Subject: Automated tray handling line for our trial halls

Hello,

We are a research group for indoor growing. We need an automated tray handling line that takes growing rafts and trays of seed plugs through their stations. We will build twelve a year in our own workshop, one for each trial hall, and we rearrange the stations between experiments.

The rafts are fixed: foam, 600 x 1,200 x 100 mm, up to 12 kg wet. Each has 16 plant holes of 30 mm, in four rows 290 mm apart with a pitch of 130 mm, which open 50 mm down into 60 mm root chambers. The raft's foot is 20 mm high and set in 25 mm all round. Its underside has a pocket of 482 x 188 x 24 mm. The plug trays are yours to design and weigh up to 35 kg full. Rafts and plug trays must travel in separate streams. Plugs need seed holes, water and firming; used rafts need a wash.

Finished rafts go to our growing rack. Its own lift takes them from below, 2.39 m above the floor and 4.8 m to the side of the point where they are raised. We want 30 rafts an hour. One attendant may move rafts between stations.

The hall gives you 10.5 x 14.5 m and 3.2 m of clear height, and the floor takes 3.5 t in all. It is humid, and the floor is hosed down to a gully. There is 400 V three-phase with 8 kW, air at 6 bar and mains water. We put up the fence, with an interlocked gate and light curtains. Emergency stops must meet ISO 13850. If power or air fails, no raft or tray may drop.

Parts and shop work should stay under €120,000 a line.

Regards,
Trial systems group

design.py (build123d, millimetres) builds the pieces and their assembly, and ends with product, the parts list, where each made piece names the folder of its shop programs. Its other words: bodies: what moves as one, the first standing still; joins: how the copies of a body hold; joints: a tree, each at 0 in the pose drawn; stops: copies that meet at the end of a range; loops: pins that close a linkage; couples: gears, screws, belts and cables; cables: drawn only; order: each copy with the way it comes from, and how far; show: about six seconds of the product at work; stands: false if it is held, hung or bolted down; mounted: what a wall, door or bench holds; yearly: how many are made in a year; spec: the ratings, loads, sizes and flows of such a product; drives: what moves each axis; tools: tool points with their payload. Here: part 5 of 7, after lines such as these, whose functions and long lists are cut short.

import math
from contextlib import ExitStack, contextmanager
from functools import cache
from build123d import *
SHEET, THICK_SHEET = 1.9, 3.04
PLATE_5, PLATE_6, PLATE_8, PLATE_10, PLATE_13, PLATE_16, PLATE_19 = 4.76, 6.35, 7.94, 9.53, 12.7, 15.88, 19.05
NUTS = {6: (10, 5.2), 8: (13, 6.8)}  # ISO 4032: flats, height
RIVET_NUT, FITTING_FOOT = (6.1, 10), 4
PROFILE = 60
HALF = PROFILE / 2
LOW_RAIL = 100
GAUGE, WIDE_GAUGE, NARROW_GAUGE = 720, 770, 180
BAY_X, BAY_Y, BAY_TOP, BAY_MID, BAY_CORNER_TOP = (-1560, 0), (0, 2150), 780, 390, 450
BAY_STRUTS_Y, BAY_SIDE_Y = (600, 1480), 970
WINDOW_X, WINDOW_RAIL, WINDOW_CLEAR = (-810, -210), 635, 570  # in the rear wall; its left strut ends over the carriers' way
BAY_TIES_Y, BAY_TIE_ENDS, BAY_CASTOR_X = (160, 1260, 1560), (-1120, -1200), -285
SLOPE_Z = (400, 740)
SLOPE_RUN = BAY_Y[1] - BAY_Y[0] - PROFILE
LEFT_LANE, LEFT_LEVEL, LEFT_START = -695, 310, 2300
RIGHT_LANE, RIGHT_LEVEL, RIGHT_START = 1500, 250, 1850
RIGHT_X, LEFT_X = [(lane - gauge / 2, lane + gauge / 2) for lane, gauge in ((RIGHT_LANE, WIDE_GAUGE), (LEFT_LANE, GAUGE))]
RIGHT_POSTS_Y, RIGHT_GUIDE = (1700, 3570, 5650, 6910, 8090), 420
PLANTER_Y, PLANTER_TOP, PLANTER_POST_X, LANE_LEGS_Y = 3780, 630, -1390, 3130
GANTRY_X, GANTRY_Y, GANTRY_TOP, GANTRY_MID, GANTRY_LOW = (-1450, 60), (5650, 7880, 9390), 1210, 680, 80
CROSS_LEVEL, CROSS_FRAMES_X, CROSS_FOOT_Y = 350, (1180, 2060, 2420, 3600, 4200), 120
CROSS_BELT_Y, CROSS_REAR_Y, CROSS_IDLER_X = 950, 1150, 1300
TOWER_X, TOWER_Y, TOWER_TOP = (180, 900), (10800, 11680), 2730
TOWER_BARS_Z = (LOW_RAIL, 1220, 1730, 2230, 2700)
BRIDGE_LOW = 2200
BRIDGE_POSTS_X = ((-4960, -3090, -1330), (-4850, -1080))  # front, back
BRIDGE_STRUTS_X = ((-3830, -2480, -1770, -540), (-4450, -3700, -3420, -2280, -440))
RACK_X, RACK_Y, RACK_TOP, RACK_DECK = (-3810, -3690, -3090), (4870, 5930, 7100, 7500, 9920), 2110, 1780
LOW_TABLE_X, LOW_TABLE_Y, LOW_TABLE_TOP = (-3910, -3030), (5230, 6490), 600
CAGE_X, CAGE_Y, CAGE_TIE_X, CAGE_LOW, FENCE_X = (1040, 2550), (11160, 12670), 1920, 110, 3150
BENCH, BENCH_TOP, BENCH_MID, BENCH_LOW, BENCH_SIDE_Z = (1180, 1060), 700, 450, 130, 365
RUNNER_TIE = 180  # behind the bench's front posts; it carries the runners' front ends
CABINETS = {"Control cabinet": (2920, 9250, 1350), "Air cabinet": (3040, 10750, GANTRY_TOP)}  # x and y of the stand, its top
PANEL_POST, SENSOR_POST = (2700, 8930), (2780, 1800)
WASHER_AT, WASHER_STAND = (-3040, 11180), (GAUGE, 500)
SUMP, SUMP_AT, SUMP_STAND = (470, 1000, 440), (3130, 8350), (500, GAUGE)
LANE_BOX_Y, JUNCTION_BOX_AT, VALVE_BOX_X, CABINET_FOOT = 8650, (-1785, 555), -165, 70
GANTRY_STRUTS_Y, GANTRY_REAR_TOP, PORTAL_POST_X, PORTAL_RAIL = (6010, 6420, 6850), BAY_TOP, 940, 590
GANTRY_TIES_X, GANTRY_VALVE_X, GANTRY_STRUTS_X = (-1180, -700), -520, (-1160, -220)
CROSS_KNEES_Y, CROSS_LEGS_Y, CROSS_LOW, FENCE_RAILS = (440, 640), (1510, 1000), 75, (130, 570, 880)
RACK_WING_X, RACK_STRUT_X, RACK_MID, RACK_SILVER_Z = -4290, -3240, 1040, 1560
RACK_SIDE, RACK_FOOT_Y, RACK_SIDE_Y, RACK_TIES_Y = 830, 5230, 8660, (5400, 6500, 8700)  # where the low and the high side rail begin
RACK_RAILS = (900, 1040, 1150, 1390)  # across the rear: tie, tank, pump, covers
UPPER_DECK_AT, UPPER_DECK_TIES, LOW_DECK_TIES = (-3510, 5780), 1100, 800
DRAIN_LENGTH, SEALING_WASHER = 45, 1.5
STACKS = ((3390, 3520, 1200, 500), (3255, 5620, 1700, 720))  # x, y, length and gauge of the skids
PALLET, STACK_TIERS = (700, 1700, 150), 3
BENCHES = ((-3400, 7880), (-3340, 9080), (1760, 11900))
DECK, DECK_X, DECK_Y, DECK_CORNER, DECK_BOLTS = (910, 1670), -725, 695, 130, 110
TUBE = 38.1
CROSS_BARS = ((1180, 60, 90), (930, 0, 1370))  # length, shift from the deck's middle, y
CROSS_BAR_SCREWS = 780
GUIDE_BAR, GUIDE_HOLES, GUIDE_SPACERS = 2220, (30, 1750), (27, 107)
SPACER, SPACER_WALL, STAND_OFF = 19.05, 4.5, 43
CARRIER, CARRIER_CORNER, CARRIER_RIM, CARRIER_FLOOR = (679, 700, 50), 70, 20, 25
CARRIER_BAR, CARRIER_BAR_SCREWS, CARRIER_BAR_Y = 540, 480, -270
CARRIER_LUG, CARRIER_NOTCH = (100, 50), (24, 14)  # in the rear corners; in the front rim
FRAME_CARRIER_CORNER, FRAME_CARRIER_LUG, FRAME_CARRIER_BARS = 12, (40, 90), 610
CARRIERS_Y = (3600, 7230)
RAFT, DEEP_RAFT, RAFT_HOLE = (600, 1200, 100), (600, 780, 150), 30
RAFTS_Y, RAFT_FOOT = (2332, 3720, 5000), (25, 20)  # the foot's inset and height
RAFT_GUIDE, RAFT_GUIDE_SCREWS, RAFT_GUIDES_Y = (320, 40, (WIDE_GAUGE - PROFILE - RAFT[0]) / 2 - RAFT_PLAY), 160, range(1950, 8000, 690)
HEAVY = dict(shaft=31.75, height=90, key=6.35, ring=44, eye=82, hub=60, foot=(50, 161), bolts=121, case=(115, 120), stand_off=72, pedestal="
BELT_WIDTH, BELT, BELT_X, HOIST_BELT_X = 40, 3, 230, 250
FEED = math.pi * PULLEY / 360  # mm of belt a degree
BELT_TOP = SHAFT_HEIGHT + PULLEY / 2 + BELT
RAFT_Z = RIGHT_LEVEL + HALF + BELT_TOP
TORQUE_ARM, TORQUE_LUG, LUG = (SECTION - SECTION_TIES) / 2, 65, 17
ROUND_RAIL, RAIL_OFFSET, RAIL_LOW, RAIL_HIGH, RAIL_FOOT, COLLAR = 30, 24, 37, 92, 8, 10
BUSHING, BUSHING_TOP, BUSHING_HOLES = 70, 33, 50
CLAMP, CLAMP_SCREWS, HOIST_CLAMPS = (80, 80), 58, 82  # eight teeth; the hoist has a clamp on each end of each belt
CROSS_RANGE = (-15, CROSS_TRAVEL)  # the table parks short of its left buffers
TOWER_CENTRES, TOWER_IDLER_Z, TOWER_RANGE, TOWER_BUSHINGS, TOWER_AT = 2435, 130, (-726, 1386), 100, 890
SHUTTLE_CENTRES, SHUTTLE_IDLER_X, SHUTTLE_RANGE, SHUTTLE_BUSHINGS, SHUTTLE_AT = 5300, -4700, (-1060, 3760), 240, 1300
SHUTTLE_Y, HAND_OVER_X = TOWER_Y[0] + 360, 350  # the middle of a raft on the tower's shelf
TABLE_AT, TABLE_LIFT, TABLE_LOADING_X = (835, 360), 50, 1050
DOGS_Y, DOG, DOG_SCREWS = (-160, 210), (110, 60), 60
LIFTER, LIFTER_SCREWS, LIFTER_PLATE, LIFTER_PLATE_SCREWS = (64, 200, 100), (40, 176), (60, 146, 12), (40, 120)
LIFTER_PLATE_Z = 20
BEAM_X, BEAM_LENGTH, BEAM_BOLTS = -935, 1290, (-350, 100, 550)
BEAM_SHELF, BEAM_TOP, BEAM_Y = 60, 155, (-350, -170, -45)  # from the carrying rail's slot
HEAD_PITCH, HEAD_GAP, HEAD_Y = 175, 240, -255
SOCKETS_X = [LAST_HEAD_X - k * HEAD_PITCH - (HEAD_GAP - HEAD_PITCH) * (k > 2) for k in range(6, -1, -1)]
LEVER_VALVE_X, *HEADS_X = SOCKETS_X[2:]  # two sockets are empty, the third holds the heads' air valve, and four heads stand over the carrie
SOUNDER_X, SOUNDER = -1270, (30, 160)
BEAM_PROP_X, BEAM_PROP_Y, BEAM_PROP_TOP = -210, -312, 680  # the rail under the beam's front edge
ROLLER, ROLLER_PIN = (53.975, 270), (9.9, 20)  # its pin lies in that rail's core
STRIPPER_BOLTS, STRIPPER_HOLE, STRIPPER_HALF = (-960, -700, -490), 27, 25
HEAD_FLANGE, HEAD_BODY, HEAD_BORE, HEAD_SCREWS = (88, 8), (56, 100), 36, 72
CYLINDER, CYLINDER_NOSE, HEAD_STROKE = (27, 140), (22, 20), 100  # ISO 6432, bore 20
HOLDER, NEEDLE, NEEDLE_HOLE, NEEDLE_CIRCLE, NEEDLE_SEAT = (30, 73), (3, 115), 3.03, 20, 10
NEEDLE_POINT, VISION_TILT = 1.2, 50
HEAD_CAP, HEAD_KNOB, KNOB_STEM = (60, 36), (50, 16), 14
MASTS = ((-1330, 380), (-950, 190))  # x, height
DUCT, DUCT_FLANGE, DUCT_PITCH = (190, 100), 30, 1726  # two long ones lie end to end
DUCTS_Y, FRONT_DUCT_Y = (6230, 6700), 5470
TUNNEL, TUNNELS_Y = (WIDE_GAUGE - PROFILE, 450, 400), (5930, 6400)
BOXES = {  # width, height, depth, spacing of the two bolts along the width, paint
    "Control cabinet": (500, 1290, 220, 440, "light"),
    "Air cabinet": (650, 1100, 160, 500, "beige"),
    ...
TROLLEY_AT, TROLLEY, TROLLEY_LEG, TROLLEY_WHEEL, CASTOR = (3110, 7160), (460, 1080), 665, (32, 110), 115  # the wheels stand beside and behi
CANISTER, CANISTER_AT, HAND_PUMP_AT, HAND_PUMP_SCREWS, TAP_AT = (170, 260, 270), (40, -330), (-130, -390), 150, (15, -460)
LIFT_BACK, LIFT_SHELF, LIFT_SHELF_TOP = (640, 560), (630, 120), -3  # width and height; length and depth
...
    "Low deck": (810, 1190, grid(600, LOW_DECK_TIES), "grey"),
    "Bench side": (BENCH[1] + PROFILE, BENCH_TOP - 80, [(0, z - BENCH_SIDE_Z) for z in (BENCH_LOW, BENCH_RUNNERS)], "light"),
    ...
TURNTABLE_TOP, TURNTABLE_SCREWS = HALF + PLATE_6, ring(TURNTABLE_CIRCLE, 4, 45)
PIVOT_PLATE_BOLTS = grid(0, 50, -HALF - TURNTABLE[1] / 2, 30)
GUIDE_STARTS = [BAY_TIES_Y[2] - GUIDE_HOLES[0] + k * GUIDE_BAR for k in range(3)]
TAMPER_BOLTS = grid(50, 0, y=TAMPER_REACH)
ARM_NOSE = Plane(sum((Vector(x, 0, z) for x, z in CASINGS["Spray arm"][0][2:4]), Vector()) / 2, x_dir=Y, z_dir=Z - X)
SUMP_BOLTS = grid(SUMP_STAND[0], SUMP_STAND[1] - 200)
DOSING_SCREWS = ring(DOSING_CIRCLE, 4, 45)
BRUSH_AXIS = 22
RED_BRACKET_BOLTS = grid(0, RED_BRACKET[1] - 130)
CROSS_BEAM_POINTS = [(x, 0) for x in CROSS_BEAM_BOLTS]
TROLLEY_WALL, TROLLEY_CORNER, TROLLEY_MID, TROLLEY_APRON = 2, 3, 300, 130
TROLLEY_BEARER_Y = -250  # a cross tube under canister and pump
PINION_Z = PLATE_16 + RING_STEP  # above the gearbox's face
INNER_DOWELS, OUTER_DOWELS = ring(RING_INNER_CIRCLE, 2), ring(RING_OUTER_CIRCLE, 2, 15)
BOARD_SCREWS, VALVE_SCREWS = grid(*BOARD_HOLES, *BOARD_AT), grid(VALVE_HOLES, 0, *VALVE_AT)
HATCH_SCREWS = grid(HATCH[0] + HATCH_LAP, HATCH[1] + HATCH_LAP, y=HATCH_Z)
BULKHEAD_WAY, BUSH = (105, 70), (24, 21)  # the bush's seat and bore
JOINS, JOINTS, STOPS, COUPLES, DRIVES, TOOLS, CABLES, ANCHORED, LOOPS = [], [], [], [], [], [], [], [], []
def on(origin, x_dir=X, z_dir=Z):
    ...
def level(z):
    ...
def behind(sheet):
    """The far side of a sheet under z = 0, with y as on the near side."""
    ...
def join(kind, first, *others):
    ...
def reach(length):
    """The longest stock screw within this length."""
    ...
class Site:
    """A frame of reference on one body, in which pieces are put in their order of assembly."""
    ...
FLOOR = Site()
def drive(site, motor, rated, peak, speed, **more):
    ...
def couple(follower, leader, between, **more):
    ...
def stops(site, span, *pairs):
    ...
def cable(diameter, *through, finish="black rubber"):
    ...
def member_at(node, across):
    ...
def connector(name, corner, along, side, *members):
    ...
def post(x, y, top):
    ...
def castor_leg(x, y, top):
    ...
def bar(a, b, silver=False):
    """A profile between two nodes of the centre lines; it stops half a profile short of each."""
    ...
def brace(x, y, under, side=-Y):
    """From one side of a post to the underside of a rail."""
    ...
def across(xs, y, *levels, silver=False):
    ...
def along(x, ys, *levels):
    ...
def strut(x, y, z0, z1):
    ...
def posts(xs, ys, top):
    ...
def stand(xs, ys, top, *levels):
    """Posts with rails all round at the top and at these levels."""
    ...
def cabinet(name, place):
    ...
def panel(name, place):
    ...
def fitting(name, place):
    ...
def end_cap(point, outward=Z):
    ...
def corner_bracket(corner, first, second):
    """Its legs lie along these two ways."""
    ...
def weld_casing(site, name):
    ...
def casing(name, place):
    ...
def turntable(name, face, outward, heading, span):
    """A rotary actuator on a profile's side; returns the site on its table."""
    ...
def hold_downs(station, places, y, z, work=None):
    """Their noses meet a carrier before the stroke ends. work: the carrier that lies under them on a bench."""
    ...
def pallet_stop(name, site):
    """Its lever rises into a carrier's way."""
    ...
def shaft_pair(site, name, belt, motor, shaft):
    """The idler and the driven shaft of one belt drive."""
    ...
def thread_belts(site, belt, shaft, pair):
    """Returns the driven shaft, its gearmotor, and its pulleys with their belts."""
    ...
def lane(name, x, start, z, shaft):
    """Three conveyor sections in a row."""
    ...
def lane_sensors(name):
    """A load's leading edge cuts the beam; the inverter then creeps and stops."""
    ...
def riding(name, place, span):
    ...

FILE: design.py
def carrier(site, name, bars, studs, seat, *way_in):
    with site.aside(*way_in):
        site.put(name)
        site.screws(6, 20, studs, level(seat))
        for y in bars:
            site.put("Carrier bar", Pos(0, y, CARRIER_FLOOR + TUBE / 2))
            site.screws(6, 60, grid(CARRIER_BAR_SCREWS, 0, y=y), level(CARRIER_FLOOR + TUBE))


def round_rail(name, site, carriage, bushings):
    """Returns its bushings, which ride with the carriage, and a buffer of each collar."""
    feet = ROUND_RAILS[name][3]
    with ExitStack() as stack:
        for seat in sorted({seat for _, seat in feet}):
            stack.enter_context(site.at(Pos(Z=seat)).bolted([(0, y) for y, rise in feet if rise == seat], RAIL_FOOT, beyond=BELT_TOP))
        _, *riders = site.step([site.add(name), *[carriage.add("Ball bushing", place) for place in bushings]], travel=150)
    buffers = [site.step([site.add("Buffer", face.location * Pos(x, y)) for x, y in BUFFER_POINTS], face.z_dir, 12)[0] for face in buffer_seats(name)]
    return riders, buffers

def belt_carriage(site, name, at, span, rail, plate, bushings, belt, motor, shaft):
    """The tower's and the shuttle's carriage: a plate between the belt's two runs, clamped to the inner one."""
    size, gauge, belts, *_ = SHAFTS[shaft]
    pad, clamps, screws = ("Hoist clamp pad", both(HOIST_CLAMPS), SHELF_SCREWS) if size is HEAVY else ("High clamp pad", (0,), TRAY_SCREWS)
    carriage = site.joint(name, "slide", Pos(0, at, RAIL_LOW + BUSHING_TOP), Y, span)
    pair = shaft_pair(site, name, belt, motor, shaft)
    for seat, places in ((Pos(-gauge / 2, 0), bushings[:2]), (Pos(gauge / 2, sum(ROUND_RAILS[rail][0])) * Rot(Z=180), bushings[2:])):
        riders, buffers = round_rail(rail, site.at(seat), carriage, [Pos(*p, -BUSHING_TOP) for p in places])
    stops(carriage, span, *zip(riders, buffers[::-1]))  # the second rail lies the other way round
    carriage.put(plate, travel=20)
    carriage.screws(8, 25, [p for x, y in bushings for p in grid(BUSHING_HOLES, 0, x, y)], level(PLATE_10))
    driven, unit, wheels = thread_belts(site, belt, shaft, pair)
    for x, (pulley, loop) in zip(belts, wheels):
        jaws = [belt_clamp(carriage.at(Pos(x, y)), pad, PLATE_10) for y in clamps]
        couple(driven, carriage, (pulley, jaws[0]), belt=loop, ratio=1 / FEED)
    carriage.spacers(size["stand_off"], screws, PLATE_10)
    return carriage.at(Pos(Z=PLATE_10 + size["stand_off"])), unit


def belt_clamp(site, pad, plate):
    """Returns the toothed jaw. It lies inside the loop, in the belt's teeth: under the outer run, over the inner one."""
    height, under = CLAMP_PADS[pad], BELT * (pad == "Low clamp pad")
    site.put(pad, Pos(Z=-height), Y, 200)
    jaw = site.put("Clamp jaw", Pos(Z=-height - under - PLATE_6), Y, 200)
    site.put("Clamp back", Pos(Z=-height - BELT - 2 * PLATE_6), Y, 200)
    site.screws(6, reach(plate + height + BELT + 2 * PLATE_6 + 4), grid(CLAMP_SCREWS, 0), level(plate), beyond=200)
    return jaw


# ---------------------------------------------------------------- the stations
def build_bay():
    (left, right), (front, back), top = BAY_X, BAY_Y, BAY_TOP - HALF
    posts([left], BAY_Y, BAY_TOP)
    post(right, front, BAY_CORNER_TOP)
    post(right, back, BAY_TOP)
    along(left, BAY_Y, LOW_RAIL, BAY_MID, top)
    along(right, BAY_Y, LOW_RAIL)
    strut(right, BAY_SIDE_Y, LOW_RAIL, BAY_MID + 70)
    along(right, (BAY_SIDE_Y, back), BAY_MID)
    across(BAY_X, front, BAY_MID)
    across(BAY_X, back, LOW_RAIL, LEFT_LEVEL, BAY_MID, top)
    strut(WINDOW_X[0], back, WINDOW_CLEAR - HALF, top)
    strut(WINDOW_X[1], back, BAY_MID, top)
    across((*WINDOW_X, right), back, WINDOW_RAIL)
    for y in BAY_STRUTS_Y:
        strut(left, y, BAY_MID, top)
    castor_leg(BAY_CASTOR_X, BAY_TIES_Y[2], BAY_MID - HALF)  # the deck's frame is wheeled into the bay on three castors
    for y, end in zip(BAY_TIES_Y[1:], BAY_TIE_ENDS):
        castor_leg(LEFT_X[0], y, BAY_MID - HALF)
        across((end - PROFILE, right), y, BAY_MID)
    across((LEFT_X[0], BAY_CASTOR_X), BAY_TIES_Y[2], CASTOR + HALF + 5)
    for x in LEFT_X:
        along(x, (front, BAY_TIES_Y[1]), BAY_MID)
        strut(x, back, LOW_RAIL, LEFT_LEVEL)
    across(LEFT_X, BAY_TIES_Y[0], BAY_MID)
    deck = FLOOR.at(Pos(DECK_X, DECK_Y, BAY_MID + HALF))
    deck.bolt_on("Bay deck", DECK_BOLT_POINTS, PLATE_10)
    for name, (_, _, y) in zip(("Front bar", "Rear bar"), CROSS_BARS):
        deck.put(name, Pos(0, y - DECK_Y, PLATE_10 + TUBE / 2))
        deck.screws(6, 50, grid(CROSS_BAR_SCREWS, 0, y=y - DECK_Y), level(PLATE_10 + TUBE))
    corner_bracket((left + HALF, back, top - HALF), X, -Z)
    corner_bracket((right - HALF, back, WINDOW_RAIL - HALF), -X, -Z)
    corner_bracket((left, BAY_STRUTS_Y[0] - HALF, BAY_MID + HALF), -Y, Z)
    corner_bracket((left, back - HALF, top - HALF), -Y, -Z)
    for point in ((left, front, BAY_TOP), (left, back, BAY_TOP), (right, back, BAY_TOP), (right, front, BAY_CORNER_TOP)):
        end_cap(point)


def fit_bay():
    """A white parallelogram swings its bar in as a side fence at the deck's corner; the valves in the yellow box work it, the clamps and the lane's stop."""
    left, back, top = BAY_X[0], BAY_Y[1], BAY_MID + HALF
    crank = turntable("fence", (left + HALF, FENCE_Y[1], BAY_MID), X, FENCE_ANGLE, FENCE_RANGE)
    crank.put("Drive crank", travel=20)
    crank.screws(6, 20, TURNTABLE_SCREWS, level(PLATE_10))
    pivot = FLOOR.at(Pos(left + HALF + TURNTABLE[1] / 2, FENCE_Y[0], top))
    pivot.bolt_on("Pivot plate", PIVOT_PLATE_BOLTS, PLATE_6)
    follower = pivot.joint("fence crank", "hinge", Pos(Z=PLATE_6) * Rot(Z=FENCE_ANGLE))
    follower.put("Fence crank", travel=20)
    pivot.put("Pivot screw", Pos(Z=PLATE_6), travel=25)
    eye = Pos(FENCE_CRANK, 0, PLATE_10)
    crank.joint("fence bar", "hinge", eye * Rot(Z=-90 - FENCE_ANGLE)).put("Fence bar", travel=20)
    for link in (crank, follower):
        link.put("Pivot screw", eye, travel=25)
    LOOPS.append({"between": ["fence bar", "fence crank"], "at": follower.point(*eye.position), "axis": list(Z)})
    for x in both(LOADING_STRIPS, LEFT_LANE):
        strip = FLOOR.at(Pos(x, 0, top))
        with strip.bolted(LOADING_STRIP_SCREWS, LOADING_STRIP[2] - STRIP_SEAT[1], beyond=STRIP_SEAT[1] + 2):
            strip.put("Loading strip", travel=20)
    x, z = JUNCTION_BOX_AT
    across((x - 215, left), back, z)
    cabinet("Junction box", on((x, back, z - HALF), X, -Z))


def build_stay():
    """A jointed white link ties the bay's rear wall to the lane."""
    across((PLANTER_POST_X, LEFT_X[0]), STAY_Y, LEFT_LEVEL)
    lug, link, bolt = FLOOR.at(Pos(STAY_X, STAY_Y, LEFT_LEVEL + HALF)), FLOOR.at(on((STAY_X, BAY_Y[1], BAY_MID + HALF), Y)), [(STAY_LUG, 0)]
    with lug.bolted(bolt, STAY_SPACER + PLATE_8):
        lug.spacers(STAY_SPACER, bolt)
        lug.put("Stay lug", Pos(Z=STAY_SPACER))
    with link.bolted([(0, 0)], PLATE_8, beyond=180, travel=200):  # in through the rear wall's opening
        link.put("Stay link", travel=200)
    link.screws(8, 16, [(STAY_Y - BAY_Y[1], 0)], level(PLATE_8))


def guide_bar(site, spacers):
    """The site lies under the bar's first end."""
    with ExitStack() as stack:
        for x, length in zip(GUIDE_HOLES, spacers):
            stack.enter_context(site.at(Pos(x, 0, -length)).bolted([(0, 0)], length + TUBE))
            if length:
                site.spacers(length, [(x, 0)], -length)
        site.put("Guide bar", Pos(Z=TUBE / 2))


def build_left_lane():
    stations, back = (BAY_Y[1], PLANTER_Y, *GANTRY_Y), BAY_X[1]
    posts((PLANTER_POST_X, back), [PLANTER_Y], PLANTER_TOP)
    posts(GANTRY_X, GANTRY_Y[:1], GANTRY_TOP)
    posts(GANTRY_X, GANTRY_Y[1:], GANTRY_REAR_TOP)
    across((PLANTER_POST_X, back), PLANTER_Y, LEFT_LEVEL)
    for y in GANTRY_Y:
        across(GANTRY_X, y, LEFT_LEVEL)
    posts(LEFT_X, [LANE_LEGS_Y], LEFT_LEVEL - HALF)
    across(LEFT_X, LANE_LEGS_Y, LOW_RAIL)
    for x in LEFT_X:
        along(x, stations, LEFT_LEVEL)
    along(PLANTER_POST_X, stations[:2], LEFT_LEVEL)
    along(back, stations[:2], LOW_RAIL, LEFT_LEVEL, PLANTER_TOP - HALF)
    strut(back, sum(stations[:2]) / 2, LOW_RAIL, LEFT_LEVEL)
    for y in (LEFT_START + TORQUE_ARM, PLANTER_Y + BEAM_PROP_Y):
        across((LEFT_X[1], back), y, LEFT_LEVEL)
    across(LEFT_X, LANE_BOX_Y, LEFT_LEVEL)
    across((*LEFT_X, back), LANE_LEGS_Y, LEFT_LEVEL)
    build_stay()
    lane("left lane", LEFT_LANE, LEFT_START, LEFT_LEVEL, "Lane shaft")
    tie = FLOOR.at(Pos(LEFT_LANE, LEFT_START + TORQUE_ARM, LEFT_LEVEL + HALF))
    with tie.bolted(grid(STOP_BOLTS[0], 0), THICK_SHEET + 8):
        tie.put("Stop plate")
        pallet_stop("lane stop", tie.at(Pos(0, STOP_BOLTS[1] / 2, THICK_SHEET)))
    for name, (*_, bolts) in LANE_PLATES.items():
        rails = FLOOR.at(Pos(Z=LEFT_LEVEL + HALF))
        with rails.bolted(bolts, PLATE_SPACER + THICK_SHEET):
            rails.spacers(PLATE_SPACER, bolts)
            rails.put(name, Pos(Z=PLATE_SPACER))
    lane_sensors("Carrier sensor")
    for x in LEFT_X:
        for k, y in enumerate(GUIDE_STARTS):
            start = (x, y, LEFT_LEVEL + HALF + GUIDE_SPACERS[1])
            guide_bar(FLOOR.at(on(start, Y)), (GUIDE_SPACERS[k > 0], GUIDE_SPACERS[1]))
    hold_downs("bay", BAY_CLAMPS, BAY_TIES_Y[2], BAY_MID + HALF)
    cabinet("Lane box", Pos(LEFT_LANE, LANE_BOX_Y, LEFT_LEVEL + HALF) * Rot(Z=180))
    for x in GANTRY_X:
        along(x, GANTRY_Y[:2], GANTRY_LOW)
        strut(x, GANTRY_STRUTS_Y[-1], GANTRY_LOW, GANTRY_MID)
        along(x, GANTRY_Y, GANTRY_MID)
    across(GANTRY_X, GANTRY_Y[0], GANTRY_MID)


def build_planter():
    across((PLANTER_POST_X, BAY_X[1]), PLANTER_Y, PLANTER_TOP - HALF)
    beam = FLOOR.at(Pos(BEAM_X, PLANTER_Y, PLANTER_TOP))
    y, under = PLANTER_Y + BEAM_PROP_Y, PLANTER_TOP + BEAM_SHELF - THICK_SHEET - PROFILE
    bar((PLANTER_POST_X, y, LEFT_LEVEL), (PLANTER_POST_X, y, BEAM_PROP_TOP + HALF), silver=True)
    across((PLANTER_POST_X, BEAM_PROP_X), y, under + HALF, silver=True)
    with FLOOR.at(Pos(BAY_X[1], y, PLANTER_TOP)).bolted([(0, 0)], ROLLER[0]):
        FLOOR.put("Roller", along_x(BEAM_PROP_X - HALF, y, PLANTER_TOP + ROLLER[0] / 2), X, 30)
    hanger, points = FLOOR.at(on((0, y, under), X, -Z)), [(x, 0) for x in STRIPPER_BOLTS]
    with hanger.bolted(points, STAND_OFF + THICK_SHEET, travel=80):
        hanger.spacers(STAND_OFF, points, travel=60)
        hanger.lead("Stripper", underside(STAND_OFF + THICK_SHEET).location, Z * 5, -Y * 80, -Z * 400)
    with beam.bolted(BEAM_BOLT_POINTS[::2], THICK_SHEET), beam.at(Pos(Z=BEAM_SHELF - THICK_SHEET)).bolted(BEAM_BOLT_POINTS[1::2], THICK_SHEET), beam.aside():
        sheet = beam.put("Planting beam")
        join("weld", sheet, *[beam.put("Beam end", Pos(x, 0), X * math.copysign(1, x)) for x in both(BEAM_LENGTH + THICK_SHEET)])
        for x, height in MASTS:
            mast = beam.at(Pos(x - BEAM_X, MAST_Y, BEAM_TOP))
            mast.put(cut("Mast", height, ALUMINIUM, "black"))
            mast.screws(8, 16, [(0, 0)], underside(-THICK_SHEET))
            ahead = (BEAM_TOP + height + PLANTER_TOP - LEFT_LEVEL - HALF) / math.tan(math.radians(VISION_TILT))
            mast.put("Vision sensor", Pos(Z=height) * Rot(Z=round(math.degrees(math.atan2(LEFT_LANE - x, ahead)))))
        sounder = beam.at(Pos(SOUNDER_X - BEAM_X, MAST_Y, BEAM_TOP))
        sounder.put("Sounder")
        sounder.screws(8, 16, [(0, 0)], underside(-THICK_SHEET))
        sounder.put("Head cap", Pos(Z=SOUNDER[1]))
        sounder.put("Head knob", Pos(Z=SOUNDER[1] + HEAD_CAP[1]))
        for x in SOCKETS_X:
            seat = beam.at(Pos(x - BEAM_X, HEAD_Y, BEAM_SHELF))
            seat.rivet_nuts(sheet, ring(HEAD_SCREWS, 3, HEAD_SCREW_TURN))
            seat.put("Head body")
            seat.screws(4, 16, ring(HEAD_SCREWS, 3, HEAD_SCREW_TURN), level(HEAD_FLANGE[1]))
            if x == LEVER_VALVE_X:
                seat.put("Lever valve", Pos(Z=HEAD_BODY[1]))
            if x in HEADS_X:
                planting_head(seat.at(Pos(Z=HEAD_BODY[1])), f"head {HEADS_X.index(x) + 1}")
    cabinet("Valve box", on((VALVE_BOX_X, PLANTER_Y, PLANTER_TOP), -X))


def load_carriers():
    """They are filled on the bay's deck and set on the loading strips behind its bar, from where the belts draw them in when the clamps let go."""
    ride = LEFT_LEVEL + HALF + BELT_TOP
    # Each carrier or raft can ride its whole lane; its range here ends where the next one lies
    carrier(riding("front carrier", Pos(LEFT_LANE, CARRIERS_Y[0], ride), (-1630, 2900)), "Carrier", [CARRIER_BAR_Y], CARRIER_STUDS, CARRIER[2] - CARRIER_NOTCH[1], -Y, 900)
    carrier(riding("rear carrier", Pos(LEFT_LANE, CARRIERS_Y[1], ride), (-2900, 870)), "Frame carrier", both(FRAME_CARRIER_BARS), FRAME_CARRIER_STUDS, CARRIER[2])


def planting_head(site, name):
    """It dibbles: the needles prick seed holes in the plugs that a carrier brings, down to 5 over its floor"""
    span = (-HEAD_STROKE, 0)
    ram = site.joint(name, "slide", span=span)
    cylinder = site.step([site.add("Head cylinder"), ram.add("Head rod")])
    holder = ram.at(Pos(Z=ROD_END + 16 - HOLDER[1]))
    with holder.aside(-Z, 140):
        join("glue", holder.put("Needle holder"), *holder.step([holder.add("Needle", Pos(x, y, NEEDLE_SEAT - NEEDLE[1])) for x, y in ring(NEEDLE_CIRCLE, 4)], -Z))
    site.put("Head cap", Pos(Z=CYLINDER[1]))
    site.put("Head knob", Pos(Z=CYLINDER[1] + HEAD_CAP[1]))
    stops(ram, span, cylinder, cylinder)
    drive(ram, cylinder, 150, 188, 200)


PICK_AT, SET_DOWN_AT = Vector(RIGHT_LANE, RAFTS_Y[0]), Vector(TABLE_LOADING_X, TABLE_AT[1] + sum(DOGS_Y) / 2)
CARRY_POLE = (PICK_AT + SET_DOWN_AT + Z.cross(PICK_AT - SET_DOWN_AT)) / 2  # robot A carries a raft through a quarter circle about this point


def build_right_lane():
    for y in RIGHT_POSTS_Y:
        posts(RIGHT_X, [y], GANTRY_TOP if y in RIGHT_POSTS_Y[2:4] else RIGHT_GUIDE + HALF)
    for x in RIGHT_X:
        along(x, RIGHT_POSTS_Y[:3], LOW_RAIL)
        along(x, RIGHT_POSTS_Y, RIGHT_LEVEL)
    across(RIGHT_X, RIGHT_POSTS_Y[0], LOW_RAIL, RIGHT_LEVEL)
    across(RIGHT_X, RIGHT_POSTS_Y[-1], RIGHT_LEVEL)
    lane("right lane", RIGHT_LANE, RIGHT_START, RIGHT_LEVEL, "Wide lane shaft")
    for x, inward in zip(RIGHT_X, (X, -X)):
        along(x, RIGHT_POSTS_Y, RIGHT_GUIDE)
        for y in RAFT_GUIDES_Y:
            guide = FLOOR.at(on(Vector(x, y, RIGHT_GUIDE) + inward * HALF, Y, inward))
            with guide.bolted(grid(RAFT_GUIDE_SCREWS, 0), RAFT_GUIDE[2] - 0.5, sunk=True):
                guide.put("Raft guide", travel=20)
    lane_sensors("Photo sensor")
    FLOOR.joint("front raft", "turn-slide", Pos(CARRY_POLE + Z * RAFT_Z), range={"slide": [0, 330], "turn": [-90, 0]}, after={"front raft.slide": 330}, loose=True)
    Site(body="front raft").put("Raft", Pos(RIGHT_LANE, RAFTS_Y[0], RAFT_Z))
    riding("middle raft", Pos(RIGHT_LANE, RAFTS_Y[1], RAFT_Z), (-1350, 60)).put("Raft")
    riding("rear raft", Pos(RIGHT_LANE, RAFTS_Y[2], RAFT_Z), (-60, 2460)).put("Raft")
    for y in RIGHT_POSTS_Y[::4]:  # the rafts' end stops
        across(RIGHT_X, y, RIGHT_GUIDE)
    for y in TUNNELS_Y:
        hood = FLOOR.at(Pos(RIGHT_LANE, y, RIGHT_GUIDE + HALF))
        with hood.bolted(TUNNEL_BOLTS, SHEET), hood.aside():
            join("weld", hood.put("Tunnel hood"), hood.put("Tunnel front", Pos(0, -TUNNEL[1] / 2), -Y))  # TIG
    across(RIGHT_X, GANTRY_Y[0], PORTAL_RAIL, silver=True)


def build_spray_arm():
    """It swings its nozzle over the lane, and waters the carrier that passes."""
    (x, z), y = SPRAY_ARM_AT, GANTRY_STRUTS_Y[-1]
    across((GANTRY_X[0], x + 150), y, z)
    arm = turntable("spray arm", (x, y - HALF, z), -Y, 90, (-SPRAY_SWING, 0))
    with arm.aside(travel=30):
        weld_casing(arm, "Spray arm")
        for name, place in (("Gland", ARM_NOSE.location), ("Spray nozzle", along_x(SPRAY_ARM[0], 0, NOZZLE_Z))):
            arm.at(place).put(name, travel=20)
            arm.at(place).put("Gland nut", Pos(Z=-SHEET - 3), -Z, 20)
    arm.screws(6, 12, TURNTABLE_SCREWS, level(SHEET))


def build_tamper():
    """Its pad firms the plugs of a carrier, row by row."""
    (x, y), span = TAMPER_AT, (-HEAD_STROKE, 0)
    strut(GANTRY_X[1], y, GANTRY_LOW, GANTRY_MID)  # with the brace it takes the cylinder's thrust
    across((x - 140, GANTRY_X[1]), y, GANTRY_MID, silver=True)
    brace(GANTRY_X[1], y, GANTRY_MID - HALF, -X)
    seat = FLOOR.at(Pos(x, y - TAMPER_REACH, GANTRY_MID + HALF))
    site = seat.at(Pos(Z=PLATE_13))
    ram = site.joint("tamper", "slide", span=span)
    with seat.bolted(TAMPER_BOLTS, PLATE_13), seat.aside():
        seat.put("Tamper plate")
        cylinder = site.step([site.add("Head cylinder"), ram.add("Head rod")])
        ram.put("Tamper foot", Pos(Z=ROD_END + 16 - TAMPER_FOOT[2]), -Z, 25)
        site.put("Head cap", Pos(Z=CYLINDER[1]))
    stops(ram, span, cylinder, cylinder)
    drive(ram, cylinder, 150, 188, 200)


def build_gantry():
    top, front, back, apron = GANTRY_TOP - HALF, GANTRY_Y[0], GANTRY_STRUTS_Y[-1], FRONT_DUCT_Y - 2 * PROFILE
    for y in GANTRY_Y[1:]:
        across(GANTRY_X, y, GANTRY_REAR_TOP - HALF)
    for x in GANTRY_X:
        for y in GANTRY_STRUTS_Y:
            strut(x, y, GANTRY_MID, top)
        along(x, (front, back + PROFILE), top)
    post(PORTAL_POST_X, front, GANTRY_TOP)
    across((*GANTRY_X, PORTAL_POST_X, *RIGHT_X), front, top)
    for x in RIGHT_X:
        along(x, (apron - PROFILE, *RIGHT_POSTS_Y[2:4]), top)
        end_cap((x, apron - HALF, top), -Y)
    for y in (apron, RIGHT_POSTS_Y[3]):
        across(RIGHT_X, y, top)
    for y in (back, GANTRY_STRUTS_Y[0]):
        across(GANTRY_X, y, top)
    for x in GANTRY_TIES_X:
        along(x, (front, GANTRY_STRUTS_Y[0]), top)
    for x in GANTRY_STRUTS_X:
        strut(x, GANTRY_Y[1], LEFT_LEVEL, GANTRY_REAR_TOP - HALF)
    fitting("Water valve", Pos(GANTRY_VALVE_X - 80, GANTRY_STRUTS_Y[0], GANTRY_TOP))
    for y in DUCTS_Y:
        for rails, shift in ((GANTRY_X, DUCT_PITCH), (RIGHT_X, 0)):
            FLOOR.at(Pos(-shift, y, GANTRY_TOP)).bolt_on("Long duct", duct_bolts(rails, shift), SHEET)
    FLOOR.at(Pos(0, FRONT_DUCT_Y, GANTRY_TOP)).bolt_on("Front duct", duct_bolts(RIGHT_X), SHEET)


def build_cross_frame():
    z, back, under = CROSS_LEVEL, RIGHT_POSTS_Y[0], CROSS_LEVEL - HALF
    first, *short, fourth, last = CROSS_FRAMES_X
    posts([first], (CROSS_FOOT_Y, CROSS_LEGS_Y[0]), under)
    along(first, (CROSS_FOOT_Y, CROSS_LEGS_Y[0]), LOW_RAIL)
    along(first, (-PROFILE, back), z)
    posts(CROSS_FRAMES_X[1:], [back], RIGHT_GUIDE + HALF)
    for x, knee in zip(short, CROSS_KNEES_Y):  # their tops are kept under the table's path
        posts([x], (CROSS_FOOT_Y, CROSS_LEGS_Y[1]), under)
        along(x, (CROSS_FOOT_Y, CROSS_LEGS_Y[1], back), CROSS_LOW)
        strut(x, knee, CROSS_LOW, z + PROFILE)
        along(x, (-PROFILE, knee, back), z)
        end_cap((x, knee, z + HALF))
    for x in (fourth, last):
        post(x, CROSS_FOOT_Y, under)
        along(x, (-PROFILE, back), z)
    brace(short[0], CROSS_LEGS_Y[1], under)
    across((BAY_X[1], *CROSS_FRAMES_X[:2]), BAY_Y[0], z, silver=True)
    across(CROSS_FRAMES_X[1:], BAY_Y[0], z)
    for x in CROSS_FRAMES_X[:3]:
        end_cap((x, -HALF, z), -Y)
    for y in (CROSS_REAR_Y, *both(NARROW_GAUGE, CROSS_BELT_Y)):
        across(CROSS_FRAMES_X, y, z, silver=True)
    across((RIGHT_X[1], *CROSS_FRAMES_X[1:]), back, RIGHT_GUIDE)
    guide_bar(FLOOR.at(Pos(first, back, RIGHT_GUIDE + HALF)), (0, 0))
    post(*SENSOR_POST, BAY_TOP)


def build_cross_transfer():
    top, span = CROSS_LEVEL + HALF, CROSS_RANGE
    carriage = FLOOR.joint("cross transfer", "slide", Pos(*TABLE_AT, top + RAIL_HIGH + BUSHING_TOP), X, span)
    turn, riser = Rot(Z=90), RAIL_HIGH - RAIL_LOW
    riders, buffers = round_rail("Front cross rail", FLOOR.at(on((0, BAY_Y[0], top), -Y)), carriage, [Pos(x, y, -riser - BUSHING_TOP) * turn for x, y in CROSS_FRONT])
    round_rail("Rear cross rail", FLOOR.at(on((0, CROSS_REAR_Y, top), -Y)), carriage, [Pos(*CROSS_REAR, -BUSHING_TOP) * turn])
    stops(carriage, span, *zip(riders, buffers))
    site = FLOOR.at(on((CROSS_IDLER_X, CROSS_BELT_Y, top), -Y))
    shaft, motor, ((pulley, loop),) = thread_belts(site, "Cross belt", "Drive shaft", shaft_pair(site, "cross", "Cross belt", "Travel gearmotor", "Drive shaft"))
    anchor, tow = FLOOR.at(on((*CROSS_CHAIN_AT, top + SHEET), Y)), carriage.at(on((*CROSS_CHAIN_END, 0), -Y, -Z))
    front, rear = [FLOOR.at(Pos(0, y, top)) for y in both(NARROW_GAUGE, CROSS_BELT_Y)]
    with front.at(on((0, -HALF, -HALF), X, -Y)).bolted(CROSS_BEAM_POINTS, SHEET):
        front.put("Front beam")
    with rear.bolted(CROSS_BEAM_POINTS, SHEET, beyond=CROSS_BEAM_TOP[1]), rear.aside():
        rear.put("Rear beam")
        anchor.put("Chain fixed end")
        anchor.screws(8, 16, CHAIN_SCREWS, level(FITTING_FOOT))
        anchor.step([anchor.add("Nut", Pos(x, y, -SHEET - NUTS[8][1])) for x, y in CHAIN_SCREWS], -Z, 20)
    carriage.step([carriage.add("Riser", Pos(x, y, -riser) * turn) for x, y in CROSS_FRONT])
    table = carriage.joint("table lift", "slide", span=(0, TABLE_LIFT))
    with carriage.aside(travel=150):
        carriage.put("Cross carriage")
        cylinder = carriage.step([carriage.add("Table cylinder"), table.add("Table ram")], -Z)
        carriage.screws(8, 25, grid(*LIFTER_SCREWS), level(PLATE_13))
        for x, y in DOG_POINTS:
            carriage.put("Locating dog", Pos(x, y, PLATE_13) * Rot(Z=180 * (y < 0)))  # as the table sinks they enter the corners of the raft's pocket
            carriage.at(Pos(x, y)).screws(6, 20, grid(0, DOG_SCREWS), underside())
        tow.put("Chain moving end")
        tow.screws(5, 20, CHAIN_SCREWS, behind(PLATE_13))
    carriage.screws(8, 80, [p for x, y in CROSS_FRONT for p in grid(0, BUSHING_HOLES, x, y)], level(PLATE_13))
    carriage.screws(8, 25, grid(0, BUSHING_HOLES, *CROSS_REAR), level(PLATE_13))
    couple(shaft, carriage, (pulley, belt_clamp(carriage.at(Pos(*TOW_POINT) * Rot(Z=-90)), "Low clamp pad", PLATE_13)), belt=loop, ratio=-1 / FEED)
    top_plate = table.put("Transfer table", Pos(Z=LIFTER_PLATE_Z + LIFTER_PLATE[2]))
    table.screws(6, 20, grid(*LIFTER_PLATE_SCREWS), underside(LIFTER_PLATE_Z))
    stops(table, (0, TABLE_LIFT), cylinder, cylinder)
    drive(carriage, motor, 300, 850, 300)
    drive(table, cylinder, 1000, 1178, 50)
    TOOLS.append({"on": top_plate, "at": table.point(0, 0, LIFTER_PLATE_Z + LIFTER_PLATE[2] + PLATE_19), "payload_kg": 40})
    return anchor, tow


def close_bay():
    """The sloping hand rail goes on over the cross rail's end."""
    up, low = Vector(0, SLOPE_RUN, SLOPE_Z[1] - SLOPE_Z[0]).normalized(), Vector(BAY_X[1], BAY_Y[0] + HALF, SLOPE_Z[0])
    over, high, heel = X.cross(up), low + up * SLOPE_LENGTH, Z * (HALF / up.Y)
    rail = FLOOR.put("Sloping rail", on(low, over, up))
    connector("Slope connector", low - heel, up, -over, rail, member_at(low - Y * HALF, Y).copy)
    connector("Steep connector", high - heel, -up, -over, rail, member_at(high + Y * HALF, Y).copy)

def build_tower():
    """Its shelf and its front go on once the bridge is up."""
    (front, back), middle, top = TOWER_Y, sum(TOWER_X) / 2, TOWER_TOP - HALF
    posts(TOWER_X, TOWER_Y, TOWER_TOP)
    across(TOWER_X, back, LOW_RAIL, TOWER_BARS_Z[1], TOWER_IDLER_Z + TOWER_CENTRES - TORQUE_ARM, top)
    for x in TOWER_X:
        along(x, TOWER_Y, top)
    site = FLOOR.at(on((middle, back - HALF, TOWER_IDLER_Z), X, -Y))
    cage, motor = belt_carriage(site, "tower lift", TOWER_AT, TOWER_RANGE, "Tower rail", "Lift plate", TOWER_BUSHING_POINTS, "Tower belt", "Tower gearmotor", "Hoist shaft")
    build_bridge()
    shelf = cage.at(on((0, LIFT_SHELF_TOP, PLATE_10), X, Y))
    with cage.aside(travel=10):
        join("weld", cage.put("Lift back"), sheet := cage.put("Lift shelf"))  # TIG
        for x, y in RAFT_PINS:
            shelf.put("Locating pin", Pos(x, y))
            shelf.at(Pos(x, y)).screws(6, 12, [(0, 0)], behind(THICK_SHEET))
    cage.screws(8, 90, SHELF_SCREWS, level(PLATE_10))
    drive(cage, motor, 1200, 3600, 400, brake=True)
    TOOLS.append({"on": sheet, "at": cage.point(HAND_OVER_X - middle, 0, PLATE_10 + LIFT_BACK_Y - SHUTTLE_Y), "payload_kg": 40})
    across(TOWER_X, front, *TOWER_BARS_Z, silver=True)
    strip = FLOOR.at(on((middle, front + HALF, 0), -X, Y))
    with strip.bolted([(0, z) for z in TOWER_BARS_Z], THICK_SHEET):
        strip.put("Tower strip", way=Y, travel=TOWER_TOP)


def build_bridge():
    top, middle = TOWER_TOP - HALF, SHUTTLE_Y
    for y, xs, struts in zip(TOWER_Y, BRIDGE_POSTS_X, BRIDGE_STRUTS_X):
        posts(xs, [y], TOWER_TOP)
        across((*xs, TOWER_X[0]), y, BRIDGE_LOW, top)
        for x in struts:
            strut(x, y, BRIDGE_LOW, top)
    ties = (BRIDGE_POSTS_X[1][0], *BRIDGE_POSTS_X[0][1:])
    for x in ties:
        along(x, TOWER_Y, BRIDGE_LOW, top)
    for y in both(NARROW_GAUGE, middle):
        across((*ties, *TOWER_X), y, top)
    site = FLOOR.at(on((SHUTTLE_IDLER_X, middle, top - HALF), Y, -Z))
    shuttle, motor = belt_carriage(site, "shuttle", SHUTTLE_AT, SHUTTLE_RANGE, "Shuttle rail", "Shuttle plate", SHUTTLE_BUSHING_POINTS, "Shuttle belt", "Travel gearmotor", "Drive shaft")
    tray = shuttle.put("Shuttle tray", travel=10)
    TOOLS.append({"on": tray, "at": shuttle.point(0, 0, SHUTTLE_TRAY[2]), "payload_kg": 15})
    shuttle.screws(8, 60, TRAY_SCREWS, level(THICK_SHEET))
    for x in both(SHUTTLE_TRAY[0] - 2 * TRAY_LIP + TRAY_PAD[0]):
        join("glue", shuttle.put("Tray pad", Pos(x, 0, SHUTTLE_TRAY[2] - THICK_SHEET - TRAY_PAD[1]), -Z, 10), tray)
    drive(shuttle, motor, 300, 850, 500)


def build_rack():
    (outer, left, right), (front, hanger, middle, tie, rear), top = RACK_X, RACK_Y, RACK_TOP - HALF
    post(outer, front, RACK_DECK + HALF)
    post(RACK_WING_X, middle, RACK_DECK + HALF)
    post(left, middle, RACK_TOP)
    post(right, front, RACK_TOP)
    posts((RACK_WING_X, left, right), [rear], RACK_TOP)
    across(BRIDGE_POSTS_X[0][:2], TOWER_Y[0], top)
    across((outer, right), front, RACK_MID, RACK_DECK)
    strut(left, front, RACK_DECK, RACK_TOP + HALF)
    across((RACK_WING_X, left), rear, top)
    along(right, (front, middle), RACK_DECK)
    along(right, (rear, TOWER_Y[0]), RACK_SIDE)
    across((RACK_WING_X, left), middle, RACK_DECK)
    along(outer, (front, middle), RACK_DECK)
    post(RACK_WING_X, RACK_FOOT_Y, BENCH_LOW + HALF)
    along(RACK_WING_X, (RACK_FOOT_Y, middle, rear), BENCH_LOW)
    along(RACK_WING_X, (middle, rear), GANTRY_MID)
    strut(RACK_WING_X, RACK_SIDE_Y, GANTRY_MID, RACK_SIDE + PROFILE)
    along(RACK_WING_X, (RACK_SIDE_Y, rear), RACK_SIDE)
    FLOOR.at(Pos(RACK_WING_X, RED_BRACKET_Y, GANTRY_MID + HALF)).bolt_on("Red bracket", RED_BRACKET_BOLTS, THICK_SHEET)
    for y in both(UPPER_DECK_TIES, UPPER_DECK_AT[1]):
        across((outer, right), y, RACK_DECK)
    strut(right, hanger, RACK_DECK, RACK_TOP + HALF)
    for x, y in ((right, hanger), (left, middle)):
        along(x, (front, y, rear, TOWER_Y[0]), top)
    for y in (front, hanger, tie, rear, *RACK_TIES_Y):
        across((left, right), y, top)
    strut(RACK_STRUT_X, front, RACK_DECK, top)
    for x in (outer, right):
        along(x, (front, LOW_TABLE_Y[0]), BENCH_LOW)
    deck = FLOOR.at(Pos(*UPPER_DECK_AT, RACK_DECK + HALF))
    with deck.bolted(PANS["Upper deck"][3], SHEET):
        deck.put("Upper deck", way=-X, travel=PANS["Upper deck"][0])
    panel("Post plate", on((outer + 25, front - HALF, RACK_MID - 130), X, -Y))
    build_process_head()


def build_process_head():
    """Seed gel is poured through the chute into the tank; the pump doses it on to a carrier on the rear bench."""
    xs, y, (_, low, middle, high) = RACK_X[1:], RACK_Y[-1], RACK_RAILS
    across(xs, y, *RACK_RAILS)
    across(xs, y, RACK_SILVER_Z, silver=True)
    along(TANK_X, (y - 300, y), low)
    tank, bolts = FLOOR.at(Pos(TANK_X, y - 155, low + HALF)), CASINGS["Dosing tank"][3]
    with tank.bolted(bolts, SHEET + SEALING_WASHER):
        with tank.aside():
            weld_casing(tank, "Dosing tank")
            tank.put("Drain", Pos(*TANK_DRAIN, SHEET))
            tank.put("Gland nut", Pos(*TANK_DRAIN, -3), -Z)
        tank.step([tank.add("Sealing washer", Pos(*p, SHEET)) for p in bolts], Z, 10)
    seat = FLOOR.at(Pos(DOSING_AT[0], y + DOSING_AT[1], middle + HALF))
    seat.bolt_on("Pump plate", grid(DOSING_BOLTS, 0, y=-DOSING_AT[1]), PLATE_10)
    pump = seat.at(Pos(Z=PLATE_10))
    rotor = pump.joint("dosing pump", "hinge")
    drive(rotor, pump.step([pump.add("Dosing pump"), rotor.add("Dosing rotor")], travel=410), 4, 8, 720)
    pump.screws(6, 20, DOSING_SCREWS, level(10))
    casing("Pump cowl", on((DOSING_AT[0] - 20, y, high + HALF), Y))
    casing("Filling chute", on((TANK_X + 30, y, high + HALF), Y))


def build_low_table():
    (left, right), (front, back), top = LOW_TABLE_X, LOW_TABLE_Y, LOW_TABLE_TOP - HALF
    x, y = (left + right) / 2, (front + back) / 2
    stand(LOW_TABLE_X, LOW_TABLE_Y, LOW_TABLE_TOP, BENCH_LOW)
    for node in ((x - 200, front), (x - 200, back), (right, y), (left, y)):
        strut(*node, BENCH_LOW, top)
    for tie in both(LOW_DECK_TIES, y):
        across(LOW_TABLE_X, tie, top)
    across(LOW_TABLE_X, y + 150, BENCH_LOW)
    panel("Low deck", Pos(x, y, LOW_TABLE_TOP))
    corner, rise = FLOOR.at(Pos(right, front, LOW_TABLE_TOP)), GUIDE_SPACERS[1]
    with corner.bolted(TABLE_ROD_BOLTS[1:], rise + TABLE_ROD), corner.bolted(TABLE_ROD_BOLTS[:1], rise + TABLE_ROD + FITTING_FOOT):
        corner.spacers(rise, TABLE_ROD_BOLTS)
        corner.put("Table rod", Pos(Z=rise + TABLE_ROD / 2))
        corner.put("Table sensor", Pos(*TABLE_ROD_BOLTS[0], rise + TABLE_ROD))


def build_bench(k):
    """Returns the carrier on its top, if it has one."""
    x, y = BENCHES[k]
    xs, ys = both(BENCH[0], x), both(BENCH[1], y)
    stand(xs, ys, BENCH_TOP)
    across(xs, ys[0], BENCH_LOW, BENCH_MID)
    along(xs[1], ys, BENCH_LOW, BENCH_RUNNERS)
    if k == 0:
        stop = FLOOR.at(Pos(BENCH_STOP_X, ys[0] + STOP_BOLTS[0] / 2, BENCH_MID + HALF) * Rot(Z=-90))
        with stop.bolted(grid(0, STOP_BOLTS[1], STOP_BOLTS[0] / 2), 8):
            pallet_stop("bench stop", stop)
        along(xs[0], ys, BENCH_RUNNERS)
        ties = (ys[0] + RUNNER_TIE, ys[1])
        for tie in ties:
            across(xs, tie, BENCH_RUNNERS)
        runners = [along(runner, ties, BENCH_RUNNERS)[0] for runner in both(2 * BELT_X, x + 50)]
        join("rests", FLOOR.put("Carrier", Pos(x + 50, y - 100, BENCH_RUNNERS + HALF), travel=150), *runners)
    panel("Bench side", on((xs[1] + HALF, y, BENCH_SIDE_Z), Y, X))
    panel("Bench front", on((x, ys[0] - HALF, (BENCH_MID + BENCH_LOW) / 2), X, -Y))
    site = FLOOR.at(Pos(x, y, BENCH_TOP))
    with site.bolted(PANS["Bench top"][3], SHEET):
        top = site.put("Bench top", underside(SHEET).location)
    if k != 1:
        join("rests", work := FLOOR.put("Carrier", Pos(x + 90, y + 160, BENCH_TOP + SHEET)), top)
        return work


def build_bench_station():
    """Between the two benches: the clamps of the carrier on top, their valves and the station's panel."""
    y, (valves, panel_x) = BENCH_RAIL_Y, dict(BENCH_STRUTS)
    build_bench(1)
    posts(BENCH_POSTS_X, [y], BENCH_TOP)
    across(BENCH_POSTS_X, y, TOOL_RAIL)
    for x, top in BENCH_STRUTS:
        bar((x, y, TOOL_RAIL), (x, y, top + HALF), silver=x == valves)
    hold_downs("bench", BENCH_CLAMPS, y, TOOL_RAIL + HALF, build_bench(0))
    for x in (valves, panel_x):
        fitting("Air valve", on((x, y - HALF, BAY_TOP), Z, -Y))
    cabinet("Panel box", on((panel_x + HALF, y, BENCH_PANEL_Z), Z, X))


def build_washer():
    """A raft is pushed through its two mouths, under the wetted brush."""
    (x, y), top = WASHER_AT, BAY_TOP - HALF
    xs, ys, middle = both(WASHER_STAND[0], x), both(WASHER_STAND[1], y), BAY_TOP - WASHER_PANEL / 2
    posts(xs, ys, BAY_TOP)
    for side in xs:
        along(side, ys, BRUSH_RAIL)
    site = FLOOR.at(Pos(x, y, BRUSH_RAIL + HALF))
    drum = site.joint("washer brush", "hinge", Pos(Z=BRUSH_AXIS), X)
    with site.bolted(grid(GAUGE, 0), 2 * BRUSH_AXIS):
        drive(drum, site.step([site.add("Brush axle"), drum.add("Brush drum")]), 5, 10, 720)
    for side in xs:
        along(side, ys, top)
    for end in ys:
        across(xs, end, BAY_MID, top)
    fitting("Water valve", on((x, ys[1] - HALF, top), X, -Y))
    panel("Washer front", on((x, ys[0] - HALF, middle), X, -Y))
    panel("Washer front", on((x, ys[1] + HALF, middle), -X, Y))
    panel("Washer side", on((xs[0] - HALF, y, middle), -Y, -X))
    panel("Washer side", on((xs[1] + HALF, y, middle), Y, X))
    casing("Washer hood", on((x, y, BAY_TOP), Y))


def build_cage(work):
    (left, right), (front, back), top, rail = CAGE_X, CAGE_Y, GANTRY_TOP - HALF, FENCE_RAILS[-1]
    posts(CAGE_X, CAGE_Y, GANTRY_TOP)
    for x in CAGE_X:
        along(x, CAGE_Y, TOOL_RAIL)
    across(CAGE_X, CAGE_RAIL_Y, TOOL_RAIL)
    hold_downs("cage", CAGE_CLAMPS, CAGE_RAIL_Y, TOOL_RAIL + HALF, work)
    fitting("Air valve", Pos(CAGE_POSTS_X[0], CAGE_RAIL_Y, TOOL_RAIL + HALF))
    cabinet("Panel box", on((CAGE_PANEL_X, CAGE_RAIL_Y, TOOL_RAIL + HALF), -X))
    across(CAGE_X, back, CAGE_LOW)
    for x in (CAGE_STRUTS_X[-1], *CAGE_POSTS_X):
        strut(x, back, CAGE_LOW, rail)
    across(CAGE_X, back, rail)
    for x in (*CAGE_STRUTS_X, CAGE_TIE_X, *CAGE_POSTS_X):
        strut(x, back, rail, top)
    along(right, CAGE_Y, rail)
    strut(right, (front + back) / 2, rail, top)
    for y in CAGE_Y:
        across(CAGE_X, y, top)
    for x in (*CAGE_X, CAGE_TIE_X):
        along(x, CAGE_Y, top)
    across((left, CAGE_TIE_X), (front + back) / 2, top)
    for z in both(PANELS["Post plate"][1] + 4, BENCH_TOP + PROFILE):
        panel("Post plate", on((left + 25, back + HALF, z), X, Y))
    post(FENCE_X, front, GANTRY_TOP)
    across((right, FENCE_X), front, *FENCE_RAILS, top)


def build_cabinets():
    for name, (x, y, height) in CABINETS.items():
        ys = both(BOXES[name][3], y)
        posts([x], ys, height)
        along(x, ys, LOW_RAIL, height - HALF)
        cabinet(name, on((x - HALF, y, CABINET_FOOT + BOXES[name][1] / 2), -Y, -X))
    x, y = PANEL_POST
    post(x, y, BAY_TOP)
    across((x - 360, x), y, BAY_TOP - HALF)
    cabinet("Panel box", on((x - 150, y - HALF, BAY_TOP - HALF), X, -Y))
    (x, y), height = SUMP_AT, BENCH_LOW + HALF
    stand(both(SUMP_STAND[0], x), both(SUMP_STAND[1], y), height)
    FLOOR.at(Pos(x, y, height)).bolt_on("Sump", SUMP_BOLTS, FITTING_FOOT)


def skids(x, y, length, gauge):
    rails = [along(side, both(length + PROFILE, y), HALF)[0] for side in both(gauge, x)]
    ANCHORED.extend(rails)  # they only lie on the floor under their stack
    across(both(gauge, x), y, HALF)
    return FLOOR.at(Pos(x, y, PROFILE)), rails


def build_stacks():
    """Robot B works from the near stack; the deep rafts are the trolley's stock."""
    near, below = skids(*STACKS[0])
    for tier in range(STACK_TIERS):
        join("rests", copy := near.put("Raft", Pos(Z=tier * RAFT[2])), *below)
        below = [copy]
    far, below = skids(*STACKS[1])
    join("rests", pallet := far.put("Pallet"), *below)
    for y in both(DEEP_RAFT[1] + 10):
        join("rests", far.put("Deep raft", Pos(0, y, PALLET[2])), pallet)


def build_trolley():
    """It stands free on its legs, and is lifted at the back to run on its two wheels; it takes rafts from the transfer table to the stacks and the tower's shelf."""
    site, low = FLOOR.at(Pos(*TROLLEY_AT)), CASTOR + PLATE_13 + TUBE / 2
    corners, top, shelf = grid(*TROLLEY), PLATE_13 + TROLLEY_LEG, low + TUBE / 2
    wheels = grid(TROLLEY[0] + 2 * TROLLEY_WHEEL[0], 0, y=TROLLEY_WHEEL[1] - TROLLEY[1] / 2)

    def bolt_through(points, length, head, nut, travel=30):
        site.screws(8, length, points, level(head))
        for x, y in points:
            site.put("Nut", Pos(x, y, nut - NUTS[8][1]), -Z, travel)

    with site.aside():  # MIG welded
        legs = site.step([site.add("Trolley leg", Pos(x, y, top - TROLLEY_LEG / 2)) for x, y in corners])
        for leg, corner in zip(legs, corners):
            join("weld", leg, site.put("Castor plate", Pos(*corner), -Z))  # as a foot
        sills = []
        for z in (low, TROLLEY_MID, top - TUBE / 2):
            for k, (x, y) in enumerate(corners[::3]):
                join("weld", side := site.put("Trolley side", on((x, 0, z), Z, Y), travel=TROLLEY_LEG), *legs[2 * k:2 * k + 2])
                if z == low:
                    sills.append(side)
                    join("weld", side, site.put("Castor plate", Pos(*wheels[k], CASTOR), -Z))
                if z != TROLLEY_MID:
                    join("weld", site.put("Trolley end", on((0, y, z), Z, X), travel=TROLLEY_LEG), *legs[k::2])
        join("weld", site.put("Trolley end", on((0, TROLLEY_BEARER_Y, low), Z, X), -Z), *sills)
        join("weld", site.put("Trolley apron", Pos(0, TROLLEY_CORNER - (TROLLEY[1] + TUBE) / 2, top - PANS["Trolley top"][2]), -Y), *legs[::2])
        site.step([site.add("Castor", Pos(x, y, CASTOR)) for x, y in wheels], -Z)
        site.put("Trolley shelf", Pos(Z=shelf), Y, TROLLEY[1] + 2 * TUBE)
        bolt_through(grid(0, TROLLEY[1]), 50, shelf + SHEET, shelf - TUBE)
        for name, points in TROLLEY_GEAR.items():
            site.put(name, Pos(Z=shelf + SHEET))
            bolt_through(points, 16, shelf + SHEET + FITTING_FOOT, shelf)
        with site.aside(travel=150):
            site.put("Trolley top", underside(top + SHEET).location)
            site.put("Tap", Pos(*TAP_AT, top + SHEET), travel=20)
            site.put("Gland nut", Pos(*TAP_AT, top - 3), -Z, 20)
        bolt_through(grid(0, TROLLEY[1]), 50, top + SHEET, top - TUBE, 230)
    (x, y), z = HAND_PUMP_AT, shelf + SHEET + 70
    cable(10, site.via(CANISTER_AT[0], CANISTER_AT[1] - 70, shelf + SHEET + CANISTER[2] + 22, Z), site.via(x + 30, y + 30, z + 250, -X - Z), site.via(x, y + 40, z, -Z), finish="red rubber")
    cable(10, site.via(x, y - 40, z, Z), site.via(x, y - 90, z + 230, Z), site.via(*TAP_AT, top + SHEET - 10, Z), finish="red rubber")


# ---------------------------------------------------------------- a column robot, from the floor out
def servo(name, case, rotor, length):
    """Both sites have the motor's face on z = 0 and its shaft along +z."""
    _, circle, screw, *_ = SERVO_FACE[SERVOS[name][0]]
    unit = case.step([case.add(f"{name} motor"), rotor.add(f"{name} rotor")], -Z)
    case.screws(screw, length, ring(circle, 4, 45), underside(-SERVO_FLANGE))
    return unit


def gland(site, wall, *way_in, name="Gland"):
    site.put(name, travel=20)
    site.lead(f"{name} nut", Pos(Z=-wall - 3), -Z * 20, *way_in)


def cable_bush(carriage, wall, x, outward):
    join("press", carriage.put("Cable bush", on((x, *BULKHEAD_WAY), Z, outward), outward, 20), wall)  # it grips by ribs


def dowels(site, host, points, z, name="Dowel", way=Z):
    """Pressed halfway into the host, whose face lies on z."""
    join("press", host, *site.step([site.add(name, Pos(x, y, z - 8)) for x, y in points], way, 20))


def robot_base(robot, base, column):
    r = ROBOTS[robot]
    with base.aside():  # MIG welded
        ANCHORED.append(plate := base.put("Base plate"))
        join("weld", plate, *base.step([base.add("Base leg", Pos(x, y, PLATE_16)) for x, y in grid(BASE_LEGS, BASE_LEGS)]))
    base.step([base.add("Board spacer", Pos(x, y, PLATE_16)) for x, y in BOARD_SCREWS])
    base.put("Driver board", Pos(*BOARD_AT, PLATE_16 + BOARD_SPACER))
    base.screws(3, 20, BOARD_SCREWS, level(PLATE_16 + BOARD_SPACER + BOARD[2]))
    base.put("Jaw valve", Pos(*VALVE_AT, PLATE_16))
    base.screws(3, 20, VALVE_SCREWS, level(PLATE_16 + VALVE[2] / 2), beyond=VALVE[2])
    base.put("Earth terminal", Pos(*EARTH_AT, PLATE_16))
    base.screws(8, 16, [EARTH_AT], level(PLATE_16 + FITTING_FOOT))
    ratio = RING_TEETH / PINION_TEETH
    mesh = 270 + 180 / PINION_TEETH + (r["base"] + 90 - r["swing"]) * ratio
    gearbox = base.at(Pos(0, GEAR_CENTRES, DECK_Z))
    motor = gearbox.at(Pos(Z=-GEARBOX[1]) * Rot(Z=45))
    pinion, rotor = gearbox.joint(f"{robot} swing pinion", "hinge", Rot(Z=mesh)), motor.joint(f"{robot} swing rotor", "hinge")
    with base.aside(travel=DECK_Z):
        join("weld", deck := base.put("Base deck", Pos(Z=DECK_Z)), *base.step([base.add("Lid post", Pos(x, y, RING_Z)) for x, y in grid(LID_POSTS, LID_POSTS)]))
        _, output, hub = gearbox.step([gearbox.add("Swing gearbox"), pinion.add("Gearbox output"), rotor.add("Gearbox input", Pos(Z=GEARBOX[1]))], -Z)
        gearbox.screws(8, 25, ring(GEARBOX_CIRCLE, 4, 45), underside(-10))
        unit = servo("Swing", motor, rotor, 20)
        with base.aside():
            inner, wheel = base.step([base.add("Slewing inner ring", Pos(Z=RING_Z)), column.add("Slewing gear ring", Pos(Z=RING_Z))])
            dowels(base, inner, INNER_DOWELS, RING_Z, way=-Z)
        base.screws(8, 50, ring(RING_INNER_CIRCLE, RING_BOLTS, 15), level(FLANGE_Z - RING_STEP - 10))
        dowels(column, wheel, OUTER_DOWELS, FLANGE_Z)
        gear = pinion.put("Pinion", Pos(Z=PINION_Z))
        pinion.put("Pinion washer", Pos(Z=PINION_Z + PINION_WIDTH))
        pinion.screws(8, 20, [(0, 0)], level(PINION_Z + PINION_WIDTH + PLATE_5))
    base.screws(12, 35, grid(BASE_LEGS, BASE_LEGS), level(RING_Z))
    with base.aside(travel=COLUMN_Z):  # TIG welded
        shells = base.put("Base front shell"), base.put("Base rear shell", Rot(Z=180), Y)
        join("weld", *shells)
        join("weld", base.put("Base lid", Pos(Z=COLUMN_Z - SHEET)), *shells)
        for name, (x, z) in zip(GLAND_SIZES, GLANDS):
            gland(base.at(on((x, -BASE / 2, z), X, -Y)), SHEET, name=name)
        rear = base.at(on((0, BASE / 2, 0), -X, Y))
        rear.rivet_nuts(shells[1], HATCH_SCREWS)
    rear.put("Base hatch")
    rear.screws(4, 12, HATCH_SCREWS, level(SHEET))
    base.screws(6, 12, grid(LID_POSTS, LID_POSTS), level(COLUMN_Z))
    couple(pinion, column, (gear, wheel), ratio=-ratio)
    couple(rotor, pinion, (hub, output), ratio=20, unit=True)
    drive(column, unit, 220, 650, 60)  # 2.39 N m x 100, less 8%
